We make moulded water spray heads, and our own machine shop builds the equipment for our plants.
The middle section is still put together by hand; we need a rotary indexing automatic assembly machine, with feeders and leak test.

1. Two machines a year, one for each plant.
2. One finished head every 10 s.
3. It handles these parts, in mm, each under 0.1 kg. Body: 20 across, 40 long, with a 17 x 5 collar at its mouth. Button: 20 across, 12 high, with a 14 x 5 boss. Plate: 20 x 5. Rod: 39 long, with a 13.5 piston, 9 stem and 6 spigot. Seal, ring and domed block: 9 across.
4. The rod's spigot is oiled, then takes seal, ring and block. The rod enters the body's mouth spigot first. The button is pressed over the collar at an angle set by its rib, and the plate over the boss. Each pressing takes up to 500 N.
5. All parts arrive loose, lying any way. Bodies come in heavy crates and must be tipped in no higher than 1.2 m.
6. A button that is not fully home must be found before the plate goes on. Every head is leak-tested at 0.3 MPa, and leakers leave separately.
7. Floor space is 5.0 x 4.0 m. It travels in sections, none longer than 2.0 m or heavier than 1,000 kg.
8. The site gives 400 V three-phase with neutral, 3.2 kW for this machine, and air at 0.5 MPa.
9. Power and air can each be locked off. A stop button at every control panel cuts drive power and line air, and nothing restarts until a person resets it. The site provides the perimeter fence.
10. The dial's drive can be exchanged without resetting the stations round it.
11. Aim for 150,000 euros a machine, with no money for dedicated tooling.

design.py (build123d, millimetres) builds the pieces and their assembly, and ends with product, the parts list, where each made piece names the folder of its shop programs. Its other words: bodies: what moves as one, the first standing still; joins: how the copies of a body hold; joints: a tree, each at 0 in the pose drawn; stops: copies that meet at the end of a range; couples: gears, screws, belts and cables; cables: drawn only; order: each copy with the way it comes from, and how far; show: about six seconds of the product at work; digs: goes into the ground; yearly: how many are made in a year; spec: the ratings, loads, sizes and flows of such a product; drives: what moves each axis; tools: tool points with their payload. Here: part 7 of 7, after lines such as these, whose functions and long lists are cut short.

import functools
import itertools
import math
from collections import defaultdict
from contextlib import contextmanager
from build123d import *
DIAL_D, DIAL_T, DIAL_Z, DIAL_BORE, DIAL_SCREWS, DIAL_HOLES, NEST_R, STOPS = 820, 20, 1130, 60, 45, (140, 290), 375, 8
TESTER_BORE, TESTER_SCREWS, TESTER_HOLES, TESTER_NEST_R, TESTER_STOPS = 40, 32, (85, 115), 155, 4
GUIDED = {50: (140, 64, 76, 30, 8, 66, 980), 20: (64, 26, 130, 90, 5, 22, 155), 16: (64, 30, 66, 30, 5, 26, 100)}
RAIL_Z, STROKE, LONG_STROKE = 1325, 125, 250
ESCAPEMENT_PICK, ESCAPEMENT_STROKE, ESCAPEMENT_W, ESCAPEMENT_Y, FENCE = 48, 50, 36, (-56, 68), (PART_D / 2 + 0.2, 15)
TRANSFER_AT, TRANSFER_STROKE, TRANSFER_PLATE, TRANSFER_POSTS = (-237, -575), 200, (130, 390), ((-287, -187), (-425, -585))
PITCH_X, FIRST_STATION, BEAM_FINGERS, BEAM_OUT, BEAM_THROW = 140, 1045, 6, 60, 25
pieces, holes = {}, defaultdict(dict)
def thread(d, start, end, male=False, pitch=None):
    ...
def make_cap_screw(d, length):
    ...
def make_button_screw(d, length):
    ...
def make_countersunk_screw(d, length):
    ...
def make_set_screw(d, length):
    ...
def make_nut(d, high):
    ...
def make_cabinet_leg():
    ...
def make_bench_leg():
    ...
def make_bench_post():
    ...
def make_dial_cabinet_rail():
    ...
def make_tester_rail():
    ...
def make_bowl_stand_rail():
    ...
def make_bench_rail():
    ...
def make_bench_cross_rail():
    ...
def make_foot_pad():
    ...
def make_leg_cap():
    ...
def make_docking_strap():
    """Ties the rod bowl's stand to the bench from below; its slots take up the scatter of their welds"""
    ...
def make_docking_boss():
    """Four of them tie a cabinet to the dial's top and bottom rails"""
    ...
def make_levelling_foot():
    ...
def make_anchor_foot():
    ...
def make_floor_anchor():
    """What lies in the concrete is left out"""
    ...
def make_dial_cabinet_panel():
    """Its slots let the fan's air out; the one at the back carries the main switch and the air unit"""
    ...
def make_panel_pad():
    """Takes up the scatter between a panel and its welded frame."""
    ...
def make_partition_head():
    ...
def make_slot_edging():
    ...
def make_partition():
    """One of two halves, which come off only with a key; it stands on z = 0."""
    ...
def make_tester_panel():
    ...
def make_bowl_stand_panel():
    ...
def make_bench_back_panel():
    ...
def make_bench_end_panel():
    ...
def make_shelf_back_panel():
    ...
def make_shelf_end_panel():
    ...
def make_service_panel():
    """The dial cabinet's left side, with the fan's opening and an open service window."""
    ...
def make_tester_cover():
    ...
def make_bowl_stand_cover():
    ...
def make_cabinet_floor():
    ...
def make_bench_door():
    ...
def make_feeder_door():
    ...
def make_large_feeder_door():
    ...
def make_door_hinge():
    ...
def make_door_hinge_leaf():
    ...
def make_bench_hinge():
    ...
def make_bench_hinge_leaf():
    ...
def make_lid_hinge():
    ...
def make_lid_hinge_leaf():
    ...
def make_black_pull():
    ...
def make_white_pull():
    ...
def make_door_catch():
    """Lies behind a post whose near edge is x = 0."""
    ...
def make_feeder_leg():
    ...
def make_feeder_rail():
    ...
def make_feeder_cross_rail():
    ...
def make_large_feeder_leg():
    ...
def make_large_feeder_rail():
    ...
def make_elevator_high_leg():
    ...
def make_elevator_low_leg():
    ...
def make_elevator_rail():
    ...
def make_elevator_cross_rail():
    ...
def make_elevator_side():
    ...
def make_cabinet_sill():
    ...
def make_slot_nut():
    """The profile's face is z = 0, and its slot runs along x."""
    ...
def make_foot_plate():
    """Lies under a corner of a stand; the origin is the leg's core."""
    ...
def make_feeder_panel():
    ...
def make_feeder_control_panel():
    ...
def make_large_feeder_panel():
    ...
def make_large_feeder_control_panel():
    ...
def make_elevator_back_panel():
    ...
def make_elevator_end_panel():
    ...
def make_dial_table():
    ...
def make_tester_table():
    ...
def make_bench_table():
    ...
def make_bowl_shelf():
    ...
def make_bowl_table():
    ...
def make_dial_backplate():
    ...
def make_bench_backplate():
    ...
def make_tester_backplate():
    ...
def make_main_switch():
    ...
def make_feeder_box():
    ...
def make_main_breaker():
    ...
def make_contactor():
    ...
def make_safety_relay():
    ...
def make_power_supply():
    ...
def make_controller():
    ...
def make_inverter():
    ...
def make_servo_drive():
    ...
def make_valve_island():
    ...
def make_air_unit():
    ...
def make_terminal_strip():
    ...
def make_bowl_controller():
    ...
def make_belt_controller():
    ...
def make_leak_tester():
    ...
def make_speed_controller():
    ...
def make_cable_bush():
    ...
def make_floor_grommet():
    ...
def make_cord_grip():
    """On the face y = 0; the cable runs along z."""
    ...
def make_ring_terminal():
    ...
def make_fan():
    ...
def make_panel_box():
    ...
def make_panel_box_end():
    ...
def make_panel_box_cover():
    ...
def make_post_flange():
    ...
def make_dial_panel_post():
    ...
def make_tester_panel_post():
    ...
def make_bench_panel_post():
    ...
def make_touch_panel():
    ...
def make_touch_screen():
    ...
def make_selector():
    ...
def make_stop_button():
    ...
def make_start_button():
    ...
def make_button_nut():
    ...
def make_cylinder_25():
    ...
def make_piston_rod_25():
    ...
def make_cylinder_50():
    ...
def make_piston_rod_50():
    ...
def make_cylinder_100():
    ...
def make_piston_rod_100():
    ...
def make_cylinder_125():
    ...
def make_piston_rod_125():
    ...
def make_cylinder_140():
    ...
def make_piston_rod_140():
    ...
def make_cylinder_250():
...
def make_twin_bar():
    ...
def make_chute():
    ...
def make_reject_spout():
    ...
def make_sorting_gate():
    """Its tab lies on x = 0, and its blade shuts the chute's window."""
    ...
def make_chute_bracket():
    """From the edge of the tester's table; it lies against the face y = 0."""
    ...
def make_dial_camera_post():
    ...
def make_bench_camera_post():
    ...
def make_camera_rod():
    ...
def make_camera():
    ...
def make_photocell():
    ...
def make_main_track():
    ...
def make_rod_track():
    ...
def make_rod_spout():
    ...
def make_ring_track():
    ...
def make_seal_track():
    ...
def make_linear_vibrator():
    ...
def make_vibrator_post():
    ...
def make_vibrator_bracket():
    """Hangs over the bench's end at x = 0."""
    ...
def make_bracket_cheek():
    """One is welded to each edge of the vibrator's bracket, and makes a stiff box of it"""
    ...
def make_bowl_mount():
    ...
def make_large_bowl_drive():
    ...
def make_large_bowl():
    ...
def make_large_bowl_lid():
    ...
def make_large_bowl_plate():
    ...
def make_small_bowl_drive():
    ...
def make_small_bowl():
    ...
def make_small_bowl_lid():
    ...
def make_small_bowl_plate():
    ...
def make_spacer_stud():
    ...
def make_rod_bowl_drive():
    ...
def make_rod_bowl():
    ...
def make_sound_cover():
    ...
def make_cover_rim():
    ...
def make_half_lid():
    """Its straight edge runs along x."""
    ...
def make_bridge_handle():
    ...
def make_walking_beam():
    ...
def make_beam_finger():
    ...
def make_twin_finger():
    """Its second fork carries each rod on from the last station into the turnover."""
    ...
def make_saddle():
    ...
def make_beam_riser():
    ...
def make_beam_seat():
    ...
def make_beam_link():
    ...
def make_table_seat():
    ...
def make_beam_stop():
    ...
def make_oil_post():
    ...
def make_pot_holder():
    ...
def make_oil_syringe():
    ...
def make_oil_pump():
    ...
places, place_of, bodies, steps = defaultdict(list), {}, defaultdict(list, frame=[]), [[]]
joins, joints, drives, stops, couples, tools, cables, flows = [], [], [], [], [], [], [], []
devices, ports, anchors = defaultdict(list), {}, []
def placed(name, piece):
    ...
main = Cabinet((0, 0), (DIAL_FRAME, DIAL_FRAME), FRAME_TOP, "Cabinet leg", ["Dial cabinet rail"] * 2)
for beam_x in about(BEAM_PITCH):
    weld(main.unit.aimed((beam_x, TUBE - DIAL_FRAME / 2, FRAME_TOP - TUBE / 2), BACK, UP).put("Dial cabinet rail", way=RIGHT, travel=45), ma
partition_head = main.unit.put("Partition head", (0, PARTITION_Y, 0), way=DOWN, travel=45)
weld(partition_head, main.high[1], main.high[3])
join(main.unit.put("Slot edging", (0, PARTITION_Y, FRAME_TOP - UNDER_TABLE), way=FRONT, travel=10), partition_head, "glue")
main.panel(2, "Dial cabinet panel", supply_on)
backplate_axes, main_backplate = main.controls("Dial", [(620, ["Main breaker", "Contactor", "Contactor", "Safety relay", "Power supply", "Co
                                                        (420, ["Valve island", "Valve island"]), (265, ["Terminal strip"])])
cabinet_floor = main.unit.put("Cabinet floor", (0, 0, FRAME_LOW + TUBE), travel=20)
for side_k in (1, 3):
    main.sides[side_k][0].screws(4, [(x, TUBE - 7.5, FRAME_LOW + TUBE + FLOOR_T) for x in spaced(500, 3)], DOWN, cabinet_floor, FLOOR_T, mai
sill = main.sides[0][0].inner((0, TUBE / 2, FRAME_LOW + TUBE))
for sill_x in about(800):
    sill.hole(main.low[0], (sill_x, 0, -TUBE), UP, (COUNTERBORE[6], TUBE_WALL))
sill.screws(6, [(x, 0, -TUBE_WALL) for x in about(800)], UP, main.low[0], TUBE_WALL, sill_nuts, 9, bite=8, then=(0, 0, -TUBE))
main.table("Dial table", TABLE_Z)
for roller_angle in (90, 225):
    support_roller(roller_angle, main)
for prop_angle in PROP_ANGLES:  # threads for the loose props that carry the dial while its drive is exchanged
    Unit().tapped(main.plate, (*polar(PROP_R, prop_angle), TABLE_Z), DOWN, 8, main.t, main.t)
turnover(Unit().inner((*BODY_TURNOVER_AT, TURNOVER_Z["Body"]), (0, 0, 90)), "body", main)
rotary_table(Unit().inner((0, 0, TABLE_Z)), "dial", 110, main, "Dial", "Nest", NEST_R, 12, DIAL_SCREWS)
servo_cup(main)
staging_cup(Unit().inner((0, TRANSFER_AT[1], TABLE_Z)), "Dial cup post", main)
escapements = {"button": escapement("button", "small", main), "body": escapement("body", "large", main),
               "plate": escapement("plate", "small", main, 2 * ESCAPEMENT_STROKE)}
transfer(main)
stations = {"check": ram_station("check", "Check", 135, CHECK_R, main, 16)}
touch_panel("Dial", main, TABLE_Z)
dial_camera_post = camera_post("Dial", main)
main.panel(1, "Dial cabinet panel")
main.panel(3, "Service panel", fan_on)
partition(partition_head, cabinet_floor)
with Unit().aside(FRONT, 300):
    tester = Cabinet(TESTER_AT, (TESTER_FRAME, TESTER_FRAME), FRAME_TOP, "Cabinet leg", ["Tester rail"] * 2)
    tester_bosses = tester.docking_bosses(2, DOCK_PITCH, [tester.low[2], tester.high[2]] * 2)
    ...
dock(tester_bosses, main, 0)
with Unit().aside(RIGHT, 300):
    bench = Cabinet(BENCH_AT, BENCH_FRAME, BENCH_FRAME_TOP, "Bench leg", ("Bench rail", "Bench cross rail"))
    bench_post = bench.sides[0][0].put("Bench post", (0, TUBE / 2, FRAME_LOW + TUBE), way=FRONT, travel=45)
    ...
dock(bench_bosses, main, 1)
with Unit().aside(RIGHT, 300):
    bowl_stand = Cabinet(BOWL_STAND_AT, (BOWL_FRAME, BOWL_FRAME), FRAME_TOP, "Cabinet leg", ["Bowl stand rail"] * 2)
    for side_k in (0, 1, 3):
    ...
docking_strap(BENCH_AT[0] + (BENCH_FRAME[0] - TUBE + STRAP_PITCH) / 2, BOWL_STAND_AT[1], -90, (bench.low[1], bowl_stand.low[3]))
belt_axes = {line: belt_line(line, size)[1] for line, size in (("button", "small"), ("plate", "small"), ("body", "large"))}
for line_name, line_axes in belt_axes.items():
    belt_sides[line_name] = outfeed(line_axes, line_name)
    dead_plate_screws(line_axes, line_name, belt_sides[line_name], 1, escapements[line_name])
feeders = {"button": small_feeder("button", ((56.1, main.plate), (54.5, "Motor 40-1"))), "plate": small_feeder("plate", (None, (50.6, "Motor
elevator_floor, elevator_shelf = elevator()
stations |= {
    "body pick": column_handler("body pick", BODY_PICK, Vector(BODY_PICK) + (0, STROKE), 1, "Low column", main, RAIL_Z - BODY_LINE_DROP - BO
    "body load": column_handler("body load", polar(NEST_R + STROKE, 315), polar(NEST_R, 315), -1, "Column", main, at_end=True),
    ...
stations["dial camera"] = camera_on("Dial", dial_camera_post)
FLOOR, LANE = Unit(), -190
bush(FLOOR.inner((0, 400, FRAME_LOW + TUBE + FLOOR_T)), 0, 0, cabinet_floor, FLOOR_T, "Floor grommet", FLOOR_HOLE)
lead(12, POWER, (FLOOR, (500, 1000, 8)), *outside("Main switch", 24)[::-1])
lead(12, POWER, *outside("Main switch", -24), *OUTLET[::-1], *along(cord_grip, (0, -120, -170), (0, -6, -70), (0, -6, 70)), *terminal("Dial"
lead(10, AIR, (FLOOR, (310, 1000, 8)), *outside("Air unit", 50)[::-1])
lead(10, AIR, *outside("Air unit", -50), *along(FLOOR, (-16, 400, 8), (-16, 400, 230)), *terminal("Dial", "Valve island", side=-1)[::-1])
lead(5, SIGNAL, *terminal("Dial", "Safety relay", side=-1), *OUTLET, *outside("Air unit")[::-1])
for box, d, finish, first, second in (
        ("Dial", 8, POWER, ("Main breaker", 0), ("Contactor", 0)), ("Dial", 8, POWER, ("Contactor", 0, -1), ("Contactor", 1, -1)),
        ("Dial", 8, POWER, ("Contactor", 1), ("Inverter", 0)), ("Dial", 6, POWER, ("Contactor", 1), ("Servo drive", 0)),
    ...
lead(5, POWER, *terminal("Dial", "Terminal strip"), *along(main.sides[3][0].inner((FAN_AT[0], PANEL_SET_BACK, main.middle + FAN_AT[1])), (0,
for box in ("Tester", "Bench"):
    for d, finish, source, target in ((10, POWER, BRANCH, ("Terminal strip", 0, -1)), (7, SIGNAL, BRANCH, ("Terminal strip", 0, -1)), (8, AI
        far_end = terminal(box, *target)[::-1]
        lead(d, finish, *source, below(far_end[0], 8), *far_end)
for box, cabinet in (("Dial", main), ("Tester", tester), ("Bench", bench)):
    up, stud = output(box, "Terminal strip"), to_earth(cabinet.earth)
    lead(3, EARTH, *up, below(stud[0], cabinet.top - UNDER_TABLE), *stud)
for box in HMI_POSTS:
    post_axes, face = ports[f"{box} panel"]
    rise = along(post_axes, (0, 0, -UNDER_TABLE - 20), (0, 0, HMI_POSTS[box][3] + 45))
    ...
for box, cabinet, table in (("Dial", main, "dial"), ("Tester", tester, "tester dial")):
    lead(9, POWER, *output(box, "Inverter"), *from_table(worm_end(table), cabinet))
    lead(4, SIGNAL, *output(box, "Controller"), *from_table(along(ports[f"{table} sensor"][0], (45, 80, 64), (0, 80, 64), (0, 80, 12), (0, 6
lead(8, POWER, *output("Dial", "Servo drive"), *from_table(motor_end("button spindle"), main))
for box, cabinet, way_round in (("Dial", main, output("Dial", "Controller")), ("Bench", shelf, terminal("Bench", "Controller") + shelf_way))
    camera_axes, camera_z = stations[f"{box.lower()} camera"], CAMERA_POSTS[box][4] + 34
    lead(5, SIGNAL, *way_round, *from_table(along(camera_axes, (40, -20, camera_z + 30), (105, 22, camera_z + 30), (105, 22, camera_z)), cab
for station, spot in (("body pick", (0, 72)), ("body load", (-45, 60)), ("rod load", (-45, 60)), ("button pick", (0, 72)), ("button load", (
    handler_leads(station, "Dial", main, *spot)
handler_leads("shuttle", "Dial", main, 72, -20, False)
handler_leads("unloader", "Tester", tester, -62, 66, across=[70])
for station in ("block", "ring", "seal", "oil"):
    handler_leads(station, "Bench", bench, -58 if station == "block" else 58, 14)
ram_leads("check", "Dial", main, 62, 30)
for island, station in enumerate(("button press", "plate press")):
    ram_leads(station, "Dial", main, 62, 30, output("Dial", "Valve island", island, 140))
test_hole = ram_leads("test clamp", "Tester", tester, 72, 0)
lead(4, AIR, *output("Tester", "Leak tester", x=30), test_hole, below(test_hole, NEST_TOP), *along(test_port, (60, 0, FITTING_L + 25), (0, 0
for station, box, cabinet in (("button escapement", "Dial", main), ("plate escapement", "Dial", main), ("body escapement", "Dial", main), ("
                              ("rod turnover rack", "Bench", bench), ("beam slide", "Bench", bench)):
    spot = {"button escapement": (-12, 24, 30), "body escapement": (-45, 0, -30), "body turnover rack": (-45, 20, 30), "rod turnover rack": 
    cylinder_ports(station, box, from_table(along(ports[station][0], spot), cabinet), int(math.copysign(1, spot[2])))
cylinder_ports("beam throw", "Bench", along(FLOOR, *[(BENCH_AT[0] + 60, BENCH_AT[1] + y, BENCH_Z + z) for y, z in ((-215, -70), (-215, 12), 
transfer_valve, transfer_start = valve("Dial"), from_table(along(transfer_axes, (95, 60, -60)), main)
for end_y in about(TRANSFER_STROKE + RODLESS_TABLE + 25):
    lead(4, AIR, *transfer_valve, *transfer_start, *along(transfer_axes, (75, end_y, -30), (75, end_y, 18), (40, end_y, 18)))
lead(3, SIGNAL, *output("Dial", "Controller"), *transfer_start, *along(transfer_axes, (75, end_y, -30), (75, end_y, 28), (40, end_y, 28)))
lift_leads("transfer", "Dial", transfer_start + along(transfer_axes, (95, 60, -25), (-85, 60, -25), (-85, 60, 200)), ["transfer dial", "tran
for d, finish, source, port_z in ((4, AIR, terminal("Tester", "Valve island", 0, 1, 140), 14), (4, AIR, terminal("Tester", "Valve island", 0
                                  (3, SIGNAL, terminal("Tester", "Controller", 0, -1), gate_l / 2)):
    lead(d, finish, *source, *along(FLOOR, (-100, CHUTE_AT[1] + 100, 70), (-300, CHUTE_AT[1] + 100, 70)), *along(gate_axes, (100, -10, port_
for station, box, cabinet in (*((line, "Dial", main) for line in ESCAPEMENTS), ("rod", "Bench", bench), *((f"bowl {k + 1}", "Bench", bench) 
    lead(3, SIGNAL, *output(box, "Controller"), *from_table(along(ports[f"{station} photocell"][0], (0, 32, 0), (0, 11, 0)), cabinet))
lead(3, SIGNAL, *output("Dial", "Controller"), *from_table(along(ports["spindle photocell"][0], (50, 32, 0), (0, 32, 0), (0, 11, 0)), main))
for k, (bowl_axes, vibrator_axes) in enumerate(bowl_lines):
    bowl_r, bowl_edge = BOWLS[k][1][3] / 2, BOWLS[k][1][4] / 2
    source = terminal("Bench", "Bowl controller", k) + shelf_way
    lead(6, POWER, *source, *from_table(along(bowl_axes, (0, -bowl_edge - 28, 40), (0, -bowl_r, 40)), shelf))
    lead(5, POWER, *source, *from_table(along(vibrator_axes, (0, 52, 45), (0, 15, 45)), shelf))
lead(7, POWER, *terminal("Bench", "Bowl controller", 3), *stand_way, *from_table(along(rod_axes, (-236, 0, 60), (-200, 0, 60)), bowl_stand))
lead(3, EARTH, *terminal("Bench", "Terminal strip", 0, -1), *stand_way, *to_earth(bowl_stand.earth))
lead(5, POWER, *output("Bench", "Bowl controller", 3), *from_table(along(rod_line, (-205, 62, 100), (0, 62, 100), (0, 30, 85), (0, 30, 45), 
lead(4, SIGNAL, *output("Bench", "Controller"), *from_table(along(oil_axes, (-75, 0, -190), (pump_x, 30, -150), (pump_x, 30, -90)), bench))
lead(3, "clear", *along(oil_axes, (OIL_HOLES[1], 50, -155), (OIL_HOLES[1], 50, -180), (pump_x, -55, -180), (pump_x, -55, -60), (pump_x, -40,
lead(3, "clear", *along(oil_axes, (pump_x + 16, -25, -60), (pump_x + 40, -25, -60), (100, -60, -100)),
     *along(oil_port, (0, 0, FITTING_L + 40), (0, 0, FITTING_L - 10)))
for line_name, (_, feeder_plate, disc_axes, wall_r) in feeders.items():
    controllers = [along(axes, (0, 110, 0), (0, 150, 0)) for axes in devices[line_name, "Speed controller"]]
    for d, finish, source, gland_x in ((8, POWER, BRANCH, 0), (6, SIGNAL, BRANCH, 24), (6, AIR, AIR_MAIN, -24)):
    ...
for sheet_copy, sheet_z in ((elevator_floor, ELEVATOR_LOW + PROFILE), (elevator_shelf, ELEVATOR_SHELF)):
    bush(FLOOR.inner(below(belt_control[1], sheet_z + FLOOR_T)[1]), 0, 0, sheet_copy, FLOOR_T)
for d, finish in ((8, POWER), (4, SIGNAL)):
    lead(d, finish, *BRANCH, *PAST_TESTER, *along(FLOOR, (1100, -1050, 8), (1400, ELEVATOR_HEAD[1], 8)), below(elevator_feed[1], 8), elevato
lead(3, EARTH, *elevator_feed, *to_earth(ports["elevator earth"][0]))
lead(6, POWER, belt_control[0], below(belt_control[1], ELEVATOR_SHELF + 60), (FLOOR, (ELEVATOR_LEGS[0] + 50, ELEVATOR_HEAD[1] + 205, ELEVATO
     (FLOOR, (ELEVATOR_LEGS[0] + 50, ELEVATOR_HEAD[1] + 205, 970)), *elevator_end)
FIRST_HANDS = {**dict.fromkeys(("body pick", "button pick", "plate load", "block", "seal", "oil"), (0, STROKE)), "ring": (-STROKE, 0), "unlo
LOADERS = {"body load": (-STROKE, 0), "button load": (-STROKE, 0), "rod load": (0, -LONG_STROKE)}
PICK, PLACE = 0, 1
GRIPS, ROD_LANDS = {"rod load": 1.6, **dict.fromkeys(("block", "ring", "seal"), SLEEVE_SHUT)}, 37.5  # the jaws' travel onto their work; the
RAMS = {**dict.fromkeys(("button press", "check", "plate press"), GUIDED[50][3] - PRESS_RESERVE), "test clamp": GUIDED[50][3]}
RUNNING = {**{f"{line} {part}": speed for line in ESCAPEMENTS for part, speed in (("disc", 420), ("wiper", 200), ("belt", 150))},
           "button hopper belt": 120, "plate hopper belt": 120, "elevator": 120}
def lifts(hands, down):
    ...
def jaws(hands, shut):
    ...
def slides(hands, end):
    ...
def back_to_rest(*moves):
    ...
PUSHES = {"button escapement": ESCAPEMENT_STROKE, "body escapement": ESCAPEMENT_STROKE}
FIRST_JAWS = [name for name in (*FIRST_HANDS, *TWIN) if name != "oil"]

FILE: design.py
CYCLE = [(0.9, {"dial": 360 / STOPS, "tester dial": -360 / TESTER_STOPS, "transfer slide": -TRANSFER_STROKE / 2, "beam slide": -BEAM_OUT, "rod load slide": -LONG_STROKE}
          | slides(FIRST_HANDS, PICK) | PUSHES),
         (0.4, back_to_rest(PUSHES) | {"beam throw": BEAM_THROW}),
         (0.4, lifts([*FIRST_HANDS, "transfer"], 1) | RAMS),
         (0.2, jaws(FIRST_JAWS, 1)),
         (0.3, lifts([*FIRST_HANDS, "transfer"], 0)),
         (0.6, slides(FIRST_HANDS, PLACE) | {"transfer slide": TRANSFER_STROKE / 2, "beam slide": PITCH_X - BEAM_OUT, "shuttle slide": STROKE, "sorting gate": GUIDED[20][3]}),
         (0.3, lifts([*FIRST_HANDS, "transfer"], 1)),
         (0.2, jaws(FIRST_JAWS, 0)),
         (0.4, lifts([*FIRST_HANDS, "transfer"], 0) | back_to_rest(RAMS) | {"plate escapement": 2 * ESCAPEMENT_STROKE}),
         (0.4, {"beam throw": 0, "plate escapement": 0}),
         (0.6, slides(FIRST_HANDS, PICK) | {"transfer slide": 0, "beam slide": 0, "shuttle slide": 0, "sorting gate": 0}),
         (0.6, {"body turnover": 180, "rod turnover": 180, "button spindle": 270}),
         (0.7, slides(LOADERS, PICK)),
         (0.3, lifts(LOADERS, 1)),
         (0.2, jaws(LOADERS, 1)),
         (0.3, lifts(LOADERS, 0)),
         (0.7, slides(LOADERS, PLACE)),
         (0.3, lifts(LOADERS, 1) | {"rod load lift": ROD_LANDS}),
         (0.2, jaws(LOADERS, 0)),
         (0.6, lifts(LOADERS, 0) | {"body turnover": 0, "rod turnover": 0})]
clock = list(itertools.accumulate(seconds for seconds, _ in CYCLE))
show = [{"move": move | {name: round(speed * now) for name, speed in RUNNING.items()}, "seconds": seconds} for (seconds, move), now in zip(CYCLE, clock)]

if __name__ == "__main__":
    assembly = Compound(children=[
        *placed("Cabinet leg", make_cabinet_leg()),  # Cabinet leg
        *placed("Bench leg", make_bench_leg()),  # Bench leg
        *placed("Bench post", make_bench_post()),  # Bench post
        *placed("Dial cabinet rail", make_dial_cabinet_rail()),  # Dial cabinet rail
        *placed("Tester rail", make_tester_rail()),  # Tester rail
        *placed("Bowl stand rail", make_bowl_stand_rail()),  # Bowl stand rail
        *placed("Bench rail", make_bench_rail()),  # Bench rail
        *placed("Bench cross rail", make_bench_cross_rail()),  # Bench cross rail
        *placed("Foot pad", make_foot_pad()),  # Foot pad
        *placed("Leg cap", make_leg_cap()),  # Leg cap
        *placed("Docking strap", make_docking_strap()),  # Docking strap
        *placed("Docking boss", make_docking_boss()),  # Docking boss
        *placed("Levelling foot", make_levelling_foot()),  # Levelling foot
        *placed("Anchor foot", make_anchor_foot()),  # Anchor foot
        *placed("Floor anchor", make_floor_anchor()),  # Floor anchor
        *placed("Dial cabinet panel", make_dial_cabinet_panel()),  # Dial cabinet panel
        *placed("Panel pad", make_panel_pad()),  # Panel pad
        *placed("Partition head", make_partition_head()),  # Partition head
        *placed("Slot edging", make_slot_edging()),  # Slot edging
        *placed("Partition", make_partition()),  # Partition
        *placed("Tester panel", make_tester_panel()),  # Tester panel
        *placed("Bowl stand panel", make_bowl_stand_panel()),  # Bowl stand panel
        *placed("Bench back panel", make_bench_back_panel()),  # Bench back panel
        *placed("Bench end panel", make_bench_end_panel()),  # Bench end panel
        *placed("Shelf back panel", make_shelf_back_panel()),  # Shelf back panel
        *placed("Shelf end panel", make_shelf_end_panel()),  # Shelf end panel
        *placed("Service panel", make_service_panel()),  # Service panel
        *placed("Tester cover", make_tester_cover()),  # Tester cover
        *placed("Bowl stand cover", make_bowl_stand_cover()),  # Bowl stand cover
        *placed("Cabinet floor", make_cabinet_floor()),  # Cabinet floor
        *placed("Bench door", make_bench_door()),  # Bench door
        *placed("Feeder door", make_feeder_door()),  # Feeder door
        *placed("Large feeder door", make_large_feeder_door()),  # Large feeder door
        *placed("Door hinge", make_door_hinge()),  # Door hinge
        *placed("Door hinge leaf", make_door_hinge_leaf()),  # Door hinge leaf
        *placed("Bench hinge", make_bench_hinge()),  # Bench hinge
        *placed("Bench hinge leaf", make_bench_hinge_leaf()),  # Bench hinge leaf
        *placed("Lid hinge", make_lid_hinge()),  # Lid hinge
        *placed("Lid hinge leaf", make_lid_hinge_leaf()),  # Lid hinge leaf
        *placed("Black pull", make_black_pull()),  # Black pull
        *placed("White pull", make_white_pull()),  # White pull
        *placed("Door catch", make_door_catch()),  # Door catch
        *placed("Feeder leg", make_feeder_leg()),  # Feeder leg
        *placed("Feeder rail", make_feeder_rail()),  # Feeder rail
        *placed("Feeder cross rail", make_feeder_cross_rail()),  # Feeder cross rail
        *placed("Large feeder leg", make_large_feeder_leg()),  # Large feeder leg
        *placed("Large feeder rail", make_large_feeder_rail()),  # Large feeder rail
        *placed("Elevator high leg", make_elevator_high_leg()),  # Elevator high leg
        *placed("Elevator low leg", make_elevator_low_leg()),  # Elevator low leg
        *placed("Elevator rail", make_elevator_rail()),  # Elevator rail
        *placed("Elevator cross rail", make_elevator_cross_rail()),  # Elevator cross rail
        *placed("Elevator side", make_elevator_side()),  # Elevator side
        *placed("Cabinet sill", make_cabinet_sill()),  # Cabinet sill
        *placed("Slot nut", make_slot_nut()),  # Slot nut
        *placed("Foot plate", make_foot_plate()),  # Foot plate
        *placed("Feeder panel", make_feeder_panel()),  # Feeder panel
        *placed("Feeder control panel", make_feeder_control_panel()),  # Feeder control panel
        *placed("Large feeder panel", make_large_feeder_panel()),  # Large feeder panel
        *placed("Large feeder control panel", make_large_feeder_control_panel()),  # Large feeder control panel
        *placed("Elevator back panel", make_elevator_back_panel()),  # Elevator back panel
        *placed("Elevator end panel", make_elevator_end_panel()),  # Elevator end panel
        *placed("Dial table", make_dial_table()),  # Dial table
        *placed("Tester table", make_tester_table()),  # Tester table
        *placed("Bench table", make_bench_table()),  # Bench table
        *placed("Bowl shelf", make_bowl_shelf()),  # Bowl shelf
        *placed("Bowl table", make_bowl_table()),  # Bowl table
        *placed("Dial backplate", make_dial_backplate()),  # Dial backplate
        *placed("Bench backplate", make_bench_backplate()),  # Bench backplate
        *placed("Tester backplate", make_tester_backplate()),  # Tester backplate
        *placed("Main switch", make_main_switch()),  # Main switch
        *placed("Feeder box", make_feeder_box()),  # Feeder box
        *placed("Main breaker", make_main_breaker()),  # Main breaker
        *placed("Contactor", make_contactor()),  # Contactor
        *placed("Safety relay", make_safety_relay()),  # Safety relay
        *placed("Power supply", make_power_supply()),  # Power supply
        *placed("Controller", make_controller()),  # Controller
        *placed("Inverter", make_inverter()),  # Inverter
        *placed("Servo drive", make_servo_drive()),  # Servo drive
        *placed("Valve island", make_valve_island()),  # Valve island
        *placed("Air unit", make_air_unit()),  # Air unit
        *placed("Terminal strip", make_terminal_strip()),  # Terminal strip
        *placed("Bowl controller", make_bowl_controller()),  # Bowl controller
        *placed("Belt controller", make_belt_controller()),  # Belt controller
        *placed("Leak tester", make_leak_tester()),  # Leak tester
        *placed("Speed controller", make_speed_controller()),  # Speed controller
        *placed("Cable bush", make_cable_bush()),  # Cable bush
        *placed("Floor grommet", make_floor_grommet()),  # Floor grommet
        *placed("Cord grip", make_cord_grip()),  # Cord grip
        *placed("Ring terminal", make_ring_terminal()),  # Ring terminal
        *placed("Fan", make_fan()),  # Fan
        *placed("Panel box", make_panel_box()),  # Panel box
        *placed("Panel box end", make_panel_box_end()),  # Panel box end
        *placed("Panel box cover", make_panel_box_cover()),  # Panel box cover
        *placed("Post flange", make_post_flange()),  # Post flange
        *placed("Dial panel post", make_dial_panel_post()),  # Dial panel post
        *placed("Tester panel post", make_tester_panel_post()),  # Tester panel post
        *placed("Bench panel post", make_bench_panel_post()),  # Bench panel post
        *placed("Touch panel", make_touch_panel()),  # Touch panel
        *placed("Touch screen", make_touch_screen()),  # Touch screen
        *placed("Selector", make_selector()),  # Selector
        *placed("Stop button", make_stop_button()),  # Stop button
        *placed("Start button", make_start_button()),  # Start button
        *placed("Button nut", make_button_nut()),  # Button nut
        *placed("Cylinder 25", make_cylinder_25()),  # Cylinder 25
        *placed("Piston rod 25", make_piston_rod_25()),  # Piston rod 25
        *placed("Cylinder 50", make_cylinder_50()),  # Cylinder 50
        *placed("Piston rod 50", make_piston_rod_50()),  # Piston rod 50
        *placed("Cylinder 100", make_cylinder_100()),  # Cylinder 100
        *placed("Piston rod 100", make_piston_rod_100()),  # Piston rod 100
        *placed("Cylinder 125", make_cylinder_125()),  # Cylinder 125
        *placed("Piston rod 125", make_piston_rod_125()),  # Piston rod 125
        *placed("Cylinder 140", make_cylinder_140()),  # Cylinder 140
        *placed("Piston rod 140", make_piston_rod_140()),  # Piston rod 140
        *placed("Cylinder 250", make_cylinder_250()),  # Cylinder 250
        *placed("Piston rod 250", make_piston_rod_250()),  # Piston rod 250
        *placed("Rail 230", make_rail_230()),  # Rail 230
        *placed("Rail 340", make_rail_340()),  # Rail 340
        *placed("Rail block", make_rail_block()),  # Rail block
        *placed("Lift rail", make_lift_rail()),  # Lift rail
        *placed("Lift block", make_lift_block()),  # Lift block
        *placed("Shock absorber", make_shock_absorber()),  # Shock absorber
        *placed("Floating joint", make_floating_joint()),  # Floating joint
        *placed("Gripper", make_gripper()),  # Gripper
        *placed("Gripper jaw", make_gripper_jaw()),  # Gripper jaw
        *placed("Guided cylinder 50", make_guided_cylinder_50()),  # Guided cylinder 50
        *placed("Guided ram 50", make_guided_ram_50()),  # Guided ram 50
        *placed("Guided cylinder 20", make_guided_cylinder_20()),  # Guided cylinder 20
        *placed("Guided ram 20", make_guided_ram_20()),  # Guided ram 20
        *placed("Guided cylinder 16", make_guided_cylinder_16()),  # Guided cylinder 16
        *placed("Guided ram 16", make_guided_ram_16()),  # Guided ram 16
        *placed("Rodless cylinder", make_rodless_cylinder()),  # Rodless cylinder
        *placed("Rodless table", make_rodless_table()),  # Rodless table
        *placed("Rail plate 125", make_rail_plate_125()),  # Rail plate 125
        *placed("Rail plate 250", make_rail_plate_250()),  # Rail plate 250
        *placed("Cylinder seat", make_cylinder_seat()),  # Cylinder seat
        *placed("Stop block", make_stop_block()),  # Stop block
        *placed("Carriage", make_carriage()),  # Carriage
        *placed("Link plate", make_link_plate()),  # Link plate
        *placed("Lift seat", make_lift_seat()),  # Lift seat
        *placed("Lift plate", make_lift_plate()),  # Lift plate
        *placed("Long lift plate", make_long_lift_plate()),  # Long lift plate
        *placed("Finger", make_finger()),  # Finger
        *placed("Narrow finger", make_narrow_finger()),  # Narrow finger
        *placed("Ring finger", make_ring_finger()),  # Ring finger
        *placed("Swab holder", make_swab_holder()),  # Swab holder
        *placed("Oil swab", make_oil_swab()),  # Oil swab
        *placed("Column clamp", make_column_clamp()),  # Column clamp
        *placed("Column foot", make_column_foot()),  # Column foot
        *placed("Column", make_column()),  # Column
        *placed("Tall column", make_tall_column()),  # Tall column
        *placed("Low column", make_low_column()),  # Low column
        *placed("Shuttle column", make_shuttle_column()),  # Shuttle column
        *placed("Tester column", make_tester_column()),  # Tester column
        *placed("Shuttle carriage", make_shuttle_carriage()),  # Shuttle carriage
        *placed("Shuttle shelf", make_shuttle_shelf()),  # Shuttle shelf
        *placed("Press upright", make_press_upright()),  # Press upright
        *placed("Tester upright", make_tester_upright()),  # Tester upright
        *placed("Bench upright", make_bench_upright()),  # Bench upright
        *placed("Tall rib", make_tall_rib()),  # Tall rib
        *placed("Tall base", make_tall_base()),  # Tall base
        *placed("Short rib", make_short_rib()),  # Short rib
        *placed("Short base", make_short_base()),  # Short base
        *placed("Press spacer", make_press_spacer()),  # Press spacer
        *placed("Check spacer", make_check_spacer()),  # Check spacer
        *placed("Test spacer", make_test_spacer()),  # Test spacer
        *placed("Unloader spacer", make_unloader_spacer()),  # Unloader spacer
        *placed("Motor 25", make_motor_25()),  # Motor 25
        *placed("Motor shaft 25", make_motor_shaft_25()),  # Motor shaft 25
        *placed("Motor 40", make_motor_40()),  # Motor 40
        *placed("Motor shaft 40", make_motor_shaft_40()),  # Motor shaft 40
        *placed("Motor 120", make_motor_120()),  # Motor 120
        *placed("Motor shaft 120", make_motor_shaft_120()),  # Motor shaft 120
        *placed("Motor 100", make_motor_100()),  # Motor 100
        *placed("Motor shaft 100", make_motor_shaft_100()),  # Motor shaft 100
        *placed("Worm motor 110", make_worm_motor_110()),  # Worm motor 110
        *placed("Worm wheel 110", make_worm_wheel_110()),  # Worm wheel 110
        *placed("Worm motor 70", make_worm_motor_70()),  # Worm motor 70
        *placed("Worm wheel 70", make_worm_wheel_70()),  # Worm wheel 70
        *placed("Worm motor 56", make_worm_motor_56()),  # Worm motor 56
        *placed("Worm wheel 56", make_worm_wheel_56()),  # Worm wheel 56
        *placed("Bearing 6000", make_bearing_6000()),  # Bearing 6000
        *placed("Inner ring 6000", make_inner_ring_6000()),  # Inner ring 6000
        *placed("Bearing 6001", make_bearing_6001()),  # Bearing 6001
        *placed("Inner ring 6001", make_inner_ring_6001()),  # Inner ring 6001
        *placed("Bearing 6003", make_bearing_6003()),  # Bearing 6003
        *placed("Inner ring 6003", make_inner_ring_6003()),  # Inner ring 6003
        *placed("Dowel", make_dowel()),  # Dowel
        *placed("Feeder plate", make_feeder_plate()),  # Feeder plate
        *placed("Large feeder plate", make_large_feeder_plate()),  # Large feeder plate
        *placed("Bearing housing", make_bearing_housing()),  # Bearing housing
        *placed("Spindle", make_spindle()),  # Spindle
        *placed("Coupling", make_coupling()),  # Coupling
        *placed("Motor post", make_motor_post()),  # Motor post
        *placed("Motor plate", make_motor_plate()),  # Motor plate
        *placed("Small disc", make_small_disc()),  # Small disc
        *placed("Small wall", make_small_wall()),  # Small wall
        *placed("Small exit", make_small_exit()),  # Small exit
        *placed("Large disc", make_large_disc()),  # Large disc
        *placed("Large wall", make_large_wall()),  # Large wall
        *placed("Large exit", make_large_exit()),  # Large exit
        *placed("Small selector", make_small_selector()),  # Small selector
        *placed("Large selector", make_large_selector()),  # Large selector
        *placed("Fibre sensor", make_fibre_sensor()),  # Fibre sensor
        *placed("Exit guide", make_exit_guide()),  # Exit guide
        *placed("Exit fence", make_exit_fence()),  # Exit fence
        *placed("Disc cone", make_disc_cone()),  # Disc cone
        *placed("Wall lug", make_wall_lug()),  # Wall lug
        *placed("Wiper plate", make_wiper_plate()),  # Wiper plate
        *placed("Wiper hub", make_wiper_hub()),  # Wiper hub
        *placed("Wiper flap", make_wiper_flap()),  # Wiper flap
        *placed("Feeler clamp", make_feeler_clamp()),  # Feeler clamp
        *placed("Camera clamp", make_camera_clamp()),  # Camera clamp
        *placed("Feeler post", make_feeler_post()),  # Feeler post
        *placed("Feeler rod", make_feeler_rod()),  # Feeler rod
        *placed("Level feeler", make_level_feeler()),  # Level feeler
        *placed("Workpiece", make_workpiece()),  # Workpiece
        *placed("Work button", make_work_button()),  # Work button
        *placed("Work plate", make_work_plate()),  # Work plate
        *placed("Work rod", make_work_rod()),  # Work rod
        *placed("Button belt side", make_button_belt_side()),  # Button belt side
        *placed("Button belt bed", make_button_belt_bed()),  # Button belt bed
        *placed("Button belt", make_button_belt()),  # Button belt
        *placed("Plate belt side", make_plate_belt_side()),  # Plate belt side
        *placed("Plate belt bed", make_plate_belt_bed()),  # Plate belt bed
        *placed("Plate belt", make_plate_belt()),  # Plate belt
        *placed("Body belt side", make_body_belt_side()),  # Body belt side
        *placed("Body belt bed", make_body_belt_bed()),  # Body belt bed
        *placed("Body belt", make_body_belt()),  # Body belt
        *placed("Outfeed drum", make_outfeed_drum()),  # Outfeed drum
        *placed("Outfeed pulley", make_outfeed_pulley()),  # Outfeed pulley
        *placed("Outfeed motor plate", make_outfeed_motor_plate()),  # Outfeed motor plate
        *placed("Hopper belt side", make_hopper_belt_side()),  # Hopper belt side
        *placed("Hopper belt bed", make_hopper_belt_bed()),  # Hopper belt bed
        *placed("Hopper belt", make_hopper_belt()),  # Hopper belt
        *placed("Hopper drum", make_hopper_drum()),  # Hopper drum
        *placed("Hopper stub", make_hopper_stub()),  # Hopper stub
        *placed("Hopper drive stub", make_hopper_drive_stub()),  # Hopper drive stub
        *placed("Elevator stub", make_elevator_stub()),  # Elevator stub
        *placed("Elevator drive stub", make_elevator_drive_stub()),  # Elevator drive stub
        *placed("Drive key", make_drive_key()),  # Drive key
        *placed("Belt leg", make_belt_leg()),  # Belt leg
        *placed("Drive plate", make_drive_plate()),  # Drive plate
        *placed("Drive cover", make_drive_cover()),  # Drive cover
        *placed("Timing pulley", make_timing_pulley()),  # Timing pulley
        *placed("Timing belt", make_timing_belt()),  # Timing belt
        *placed("Hopper side", make_hopper_side()),  # Hopper side
        *placed("Hopper back", make_hopper_back()),  # Hopper back
        *placed("Hopper front", make_hopper_front()),  # Hopper front
        *placed("Hopper rim", make_hopper_rim()),  # Hopper rim
        *placed("Hopper foot", make_hopper_foot()),  # Hopper foot
        *placed("Head plate", make_head_plate()),  # Head plate
        *placed("Tail plate", make_tail_plate()),  # Tail plate
        *placed("Jack lug", make_jack_lug()),  # Jack lug
        *placed("Elevator drum", make_elevator_drum()),  # Elevator drum
        *placed("Drum sleeve", make_drum_sleeve()),  # Drum sleeve
        *placed("Cleated belt", make_cleated_belt()),  # Cleated belt
        *placed("Elevator bed", make_elevator_bed()),  # Elevator bed
        *placed("Upper guard", make_upper_guard()),  # Upper guard
        *placed("Lower guard", make_lower_guard()),  # Lower guard
        *placed("Bin apron", make_bin_apron()),  # Bin apron
        *placed("Bin side", make_bin_side()),  # Bin side
        *placed("Bin back", make_bin_back()),  # Bin back
        *placed("Bin collar", make_bin_collar()),  # Bin collar
        *placed("Elevator shelf", make_elevator_shelf()),  # Elevator shelf
        *placed("Elevator backplate", make_elevator_backplate()),  # Elevator backplate
        *placed("Indexer 110", make_indexer_110()),  # Indexer 110
        *placed("Turret 110", make_turret_110()),  # Turret 110
        *placed("Camshaft 110", make_camshaft_110()),  # Camshaft 110
        *placed("Indexer 70", make_indexer_70()),  # Indexer 70
        *placed("Turret 70", make_turret_70()),  # Turret 70
        *placed("Camshaft 70", make_camshaft_70()),  # Camshaft 70
        *placed("Dwell flag", make_dwell_flag()),  # Dwell flag
        *placed("Dwell sensor", make_dwell_sensor()),  # Dwell sensor
        *placed("Dial", make_dial()),  # Dial
        *placed("Tester dial", make_tester_dial()),  # Tester dial
        *placed("Nest", make_nest()),  # Nest
        *placed("Shuttle nest", make_shuttle_nest()),  # Shuttle nest
        *placed("Tester nest", make_tester_nest()),  # Tester nest
        *placed("Test seal", make_test_seal()),  # Test seal
        *placed("Staging cup", make_staging_cup()),  # Staging cup
        *placed("Button cup", make_button_cup()),  # Button cup
        *placed("Roller seat", make_roller_seat()),  # Roller seat
        *placed("Roller stud", make_roller_stud()),  # Roller stud
        *placed("Roller nut", make_roller_nut()),  # Roller nut
        *placed("Roller ring", make_roller_ring()),  # Roller ring
        *placed("Escapement post", make_escapement_post()),  # Escapement post
        *placed("Low escapement post", make_low_escapement_post()),  # Low escapement post
        *placed("High escapement post", make_high_escapement_post()),  # High escapement post
        *placed("Servo post", make_servo_post()),  # Servo post
        *placed("Track post", make_track_post()),  # Track post
        *placed("Dial cup post", make_dial_cup_post()),  # Dial cup post

        *placed("Bench cup post", make_bench_cup_post()),  # Bench cup post
        *placed("Ram pad", make_ram_pad()),  # Ram pad
        *placed("Sealing plug", make_sealing_plug()),  # Sealing plug
        *placed("Air fitting", make_air_fitting()),  # Air fitting
        *placed("Escapement", make_escapement()),  # Escapement
        *placed("Body escapement", make_body_escapement()),  # Body escapement
        *placed("Drop ramp", make_drop_ramp()),  # Drop ramp
        *placed("Drop hood", make_drop_hood()),  # Drop hood
        *placed("Drop cheek", make_drop_cheek()),  # Drop cheek
        *placed("Escapement seat", make_escapement_seat()),  # Escapement seat
        *placed("Pusher", make_pusher()),  # Pusher
        *placed("Body pusher", make_body_pusher()),  # Body pusher
        *placed("Bearing sleeve", make_bearing_sleeve()),  # Bearing sleeve
        *placed("Body turnover", make_body_turnover()),  # Body turnover
        *placed("Rod turnover", make_rod_turnover()),  # Rod turnover
        *placed("Turnover shaft", make_turnover_shaft()),  # Turnover shaft
        *placed("Body arm", make_body_arm()),  # Body arm
        *placed("Rod arm", make_rod_arm()),  # Rod arm
        *placed("Ball plunger", make_ball_plunger()),  # Ball plunger
        *placed("Pinion", make_pinion()),  # Pinion
        *placed("Rack", make_rack()),  # Rack
        *placed("Rack guide", make_rack_guide()),  # Rack guide
        *placed("Servo plate", make_servo_plate()),  # Servo plate
        *placed("Transfer post", make_transfer_post()),  # Transfer post
        *placed("Transfer plate", make_transfer_plate()),  # Transfer plate
        *placed("Bridge", make_bridge()),  # Bridge
        *placed("Riser", make_riser()),  # Riser
        *placed("Twin bar", make_twin_bar()),  # Twin bar
        *placed("Chute", make_chute()),  # Chute
        *placed("Reject spout", make_reject_spout()),  # Reject spout
        *placed("Sorting gate", make_sorting_gate()),  # Sorting gate
        *placed("Chute bracket", make_chute_bracket()),  # Chute bracket
        *placed("Dial camera post", make_dial_camera_post()),  # Dial camera post
        *placed("Bench camera post", make_bench_camera_post()),  # Bench camera post
        *placed("Camera rod", make_camera_rod()),  # Camera rod
        *placed("Camera", make_camera()),  # Camera
        *placed("Photocell", make_photocell()),  # Photocell
        *placed("Main track", make_main_track()),  # Main track
        *placed("Rod track", make_rod_track()),  # Rod track
        *placed("Rod spout", make_rod_spout()),  # Rod spout
        *placed("Ring track", make_ring_track()),  # Ring track
        *placed("Seal track", make_seal_track()),  # Seal track
        *placed("Linear vibrator", make_linear_vibrator()),  # Linear vibrator
        *placed("Vibrator post", make_vibrator_post()),  # Vibrator post
        *placed("Vibrator bracket", make_vibrator_bracket()),  # Vibrator bracket
        *placed("Bracket cheek", make_bracket_cheek()),  # Bracket cheek
        *placed("Bowl mount", make_bowl_mount()),  # Bowl mount
        *placed("Large bowl drive", make_large_bowl_drive()),  # Large bowl drive
        *placed("Large bowl", make_large_bowl()),  # Large bowl
        *placed("Large bowl lid", make_large_bowl_lid()),  # Large bowl lid
        *placed("Large bowl plate", make_large_bowl_plate()),  # Large bowl plate
        *placed("Small bowl drive", make_small_bowl_drive()),  # Small bowl drive
        *placed("Small bowl", make_small_bowl()),  # Small bowl
        *placed("Small bowl lid", make_small_bowl_lid()),  # Small bowl lid
        *placed("Small bowl plate", make_small_bowl_plate()),  # Small bowl plate
        *placed("Spacer stud", make_spacer_stud()),  # Spacer stud
        *placed("Rod bowl drive", make_rod_bowl_drive()),  # Rod bowl drive
        *placed("Rod bowl", make_rod_bowl()),  # Rod bowl
        *placed("Sound cover", make_sound_cover()),  # Sound cover
        *placed("Cover rim", make_cover_rim()),  # Cover rim
        *placed("Half lid", make_half_lid()),  # Half lid
        *placed("Bridge handle", make_bridge_handle()),  # Bridge handle
        *placed("Walking beam", make_walking_beam()),  # Walking beam
        *placed("Beam finger", make_beam_finger()),  # Beam finger
        *placed("Twin finger", make_twin_finger()),  # Twin finger
        *placed("Saddle", make_saddle()),  # Saddle
        *placed("Beam riser", make_beam_riser()),  # Beam riser
        *placed("Beam seat", make_beam_seat()),  # Beam seat
        *placed("Beam link", make_beam_link()),  # Beam link
        *placed("Table seat", make_table_seat()),  # Table seat
        *placed("Beam stop", make_beam_stop()),  # Beam stop
        *placed("Oil post", make_oil_post()),  # Oil post
        *placed("Pot holder", make_pot_holder()),  # Pot holder
        *placed("Oil syringe", make_oil_syringe()),  # Oil syringe
        *placed("Oil pump", make_oil_pump()),  # Oil pump
        *placed("Button screw M4x8", make_button_screw(4, 8)),  # Button screw M4x8
        *placed("Button screw M8x30", make_button_screw(8, 30)),  # Button screw M8x30
        *placed("Countersunk screw M5x16", make_countersunk_screw(5, 16)),  # Countersunk screw M5x16
        *placed("Countersunk screw M5x25", make_countersunk_screw(5, 25)),  # Countersunk screw M5x25
        *placed("Countersunk screw M6x16", make_countersunk_screw(6, 16)),  # Countersunk screw M6x16
        *placed("Countersunk screw M8x30", make_countersunk_screw(8, 30)),  # Countersunk screw M8x30
        *placed("Nut M3", make_nut(3, 2.4)),  # Nut M3
        *placed("Nut M5", make_nut(5, 4.7)),  # Nut M5
        *placed("Nut M12", make_nut(12, 10.8)),  # Nut M12
        *placed("Nut M16", make_nut(16, 14.8)),  # Nut M16
        *placed("Screw M3x10", make_cap_screw(3, 10)),  # Screw M3x10
        *placed("Screw M3x25", make_cap_screw(3, 25)),  # Screw M3x25
        *placed("Screw M4x12", make_cap_screw(4, 12)),  # Screw M4x12
        *placed("Screw M4x20", make_cap_screw(4, 20)),  # Screw M4x20
        *placed("Screw M5x12", make_cap_screw(5, 12)),  # Screw M5x12
        *placed("Screw M5x20", make_cap_screw(5, 20)),  # Screw M5x20
        *placed("Screw M5x30", make_cap_screw(5, 30)),  # Screw M5x30
        *placed("Screw M6x12", make_cap_screw(6, 12)),  # Screw M6x12
        *placed("Screw M6x16", make_cap_screw(6, 16)),  # Screw M6x16
        *placed("Screw M6x25", make_cap_screw(6, 25)),  # Screw M6x25
        *placed("Screw M6x35", make_cap_screw(6, 35)),  # Screw M6x35
        *placed("Screw M6x70", make_cap_screw(6, 70)),  # Screw M6x70
        *placed("Screw M8x20", make_cap_screw(8, 20)),  # Screw M8x20
        *placed("Screw M8x25", make_cap_screw(8, 25)),  # Screw M8x25
        *placed("Screw M8x30", make_cap_screw(8, 30)),  # Screw M8x30
        *placed("Screw M8x60", make_cap_screw(8, 60)),  # Screw M8x60
        *placed("Screw M12x25", make_cap_screw(12, 25)),  # Screw M12x25
        *placed("Set screw M4x5", make_set_screw(4, 5)),  # Set screw M4x5
        *placed("Set screw M5x6", make_set_screw(5, 6)),  # Set screw M5x6
        *placed("Set screw M6x6", make_set_screw(6, 6)),  # Set screw M6x6
        *placed("Thin nut M6", make_nut(6, 3)),  # Thin nut M6
        *placed("Thin nut M8x1", make_nut(8, 4)),  # Thin nut M8x1
    ])

for name, entry in pieces.items():
    if tapped := [thread(h["tap"], h["at"], Vector(h["at"]) + Vector(h["along"]) * h["bores"][0][1], pitch=h["pitch"]) for h in holes[name].values() if "tap" in h]:
        entry["threads"] = entry.get("threads", []) + tapped

product = {
    "name": "Rotary indexing assembly cell for spray heads",
    "yearly": 2,
    "pieces": {name: entry for name, entry in pieces.items() if places[name]},
    "bodies": bodies,
    "joins": joins,
    "joints": joints,
    "stops": stops,
    "couples": couples,
    "drives": drives,
    "tools": tools,
    # 400 V 3-phase, 16 A: lockable main switch outside, main breaker, two contactors in series, then the inverters (dial 750 W, 2 A; tester 180 W, 0.7 A; each with its brake output).
    # 230 V behind the contactors, 9 A: servo drive (button spindle, with its encoder); the terminal strips; from these the belt controller (elevator), the bowl controllers
    #   (bowls, vibrators), the fan and the feeder boxes. A feeder box has a relay for the wiper, and one for each speed controller (disc, hopper belt, outfeed belt).
    # 24 V 10 A, from a supply before the contactors and one in the bench: PLCs, touch panels, valve islands, cameras, leak tester, oil pump, the feeders' relays and the
    #   controllers' run inputs. On PLC inputs: dwell sensors, fibres, feelers, the gauge's position sensor, and the reed switches, one lead to each cylinder and gripper.
    #   By its feeler the PLC stops a hopper belt or the elevator, and by its fibre it fires an air jet.
    # Air at 0.5 MPa: air unit with soft start, valve islands, one 5/2 valve and two tubes to each cylinder and gripper; pilot check valves with hand vents keep lifts and rams up without air.
    #   The presses work on 0.32 MPa, and the sorting gate shuts on 0.12 MPa. The leak tester fills each head to 0.3 MPa through the plug, and the nest vents its neck.
    # Earth: from the supply to the terminal strips, and on to a stud on each cabinet, feeder and controller panel and on the elevator.
    # The six stop buttons, on the touch panels and the feeders' control panels, lie in series on both channels of the safety relay, which drops the contactors and the air unit's dump valve. It pulls in again only when a start
    #   button's second contact resets it, and no feeder runs until the PLC switches it on.
    "cables": cables,
    "order": steps[0],
    "show": show,
    # The elevator is screwed to the floor through the lugs of its feet
    "digs": anchors,
    "spec": {"grams": 1650000, "volts": 400, "watts": 3200, "flows": flows},
}
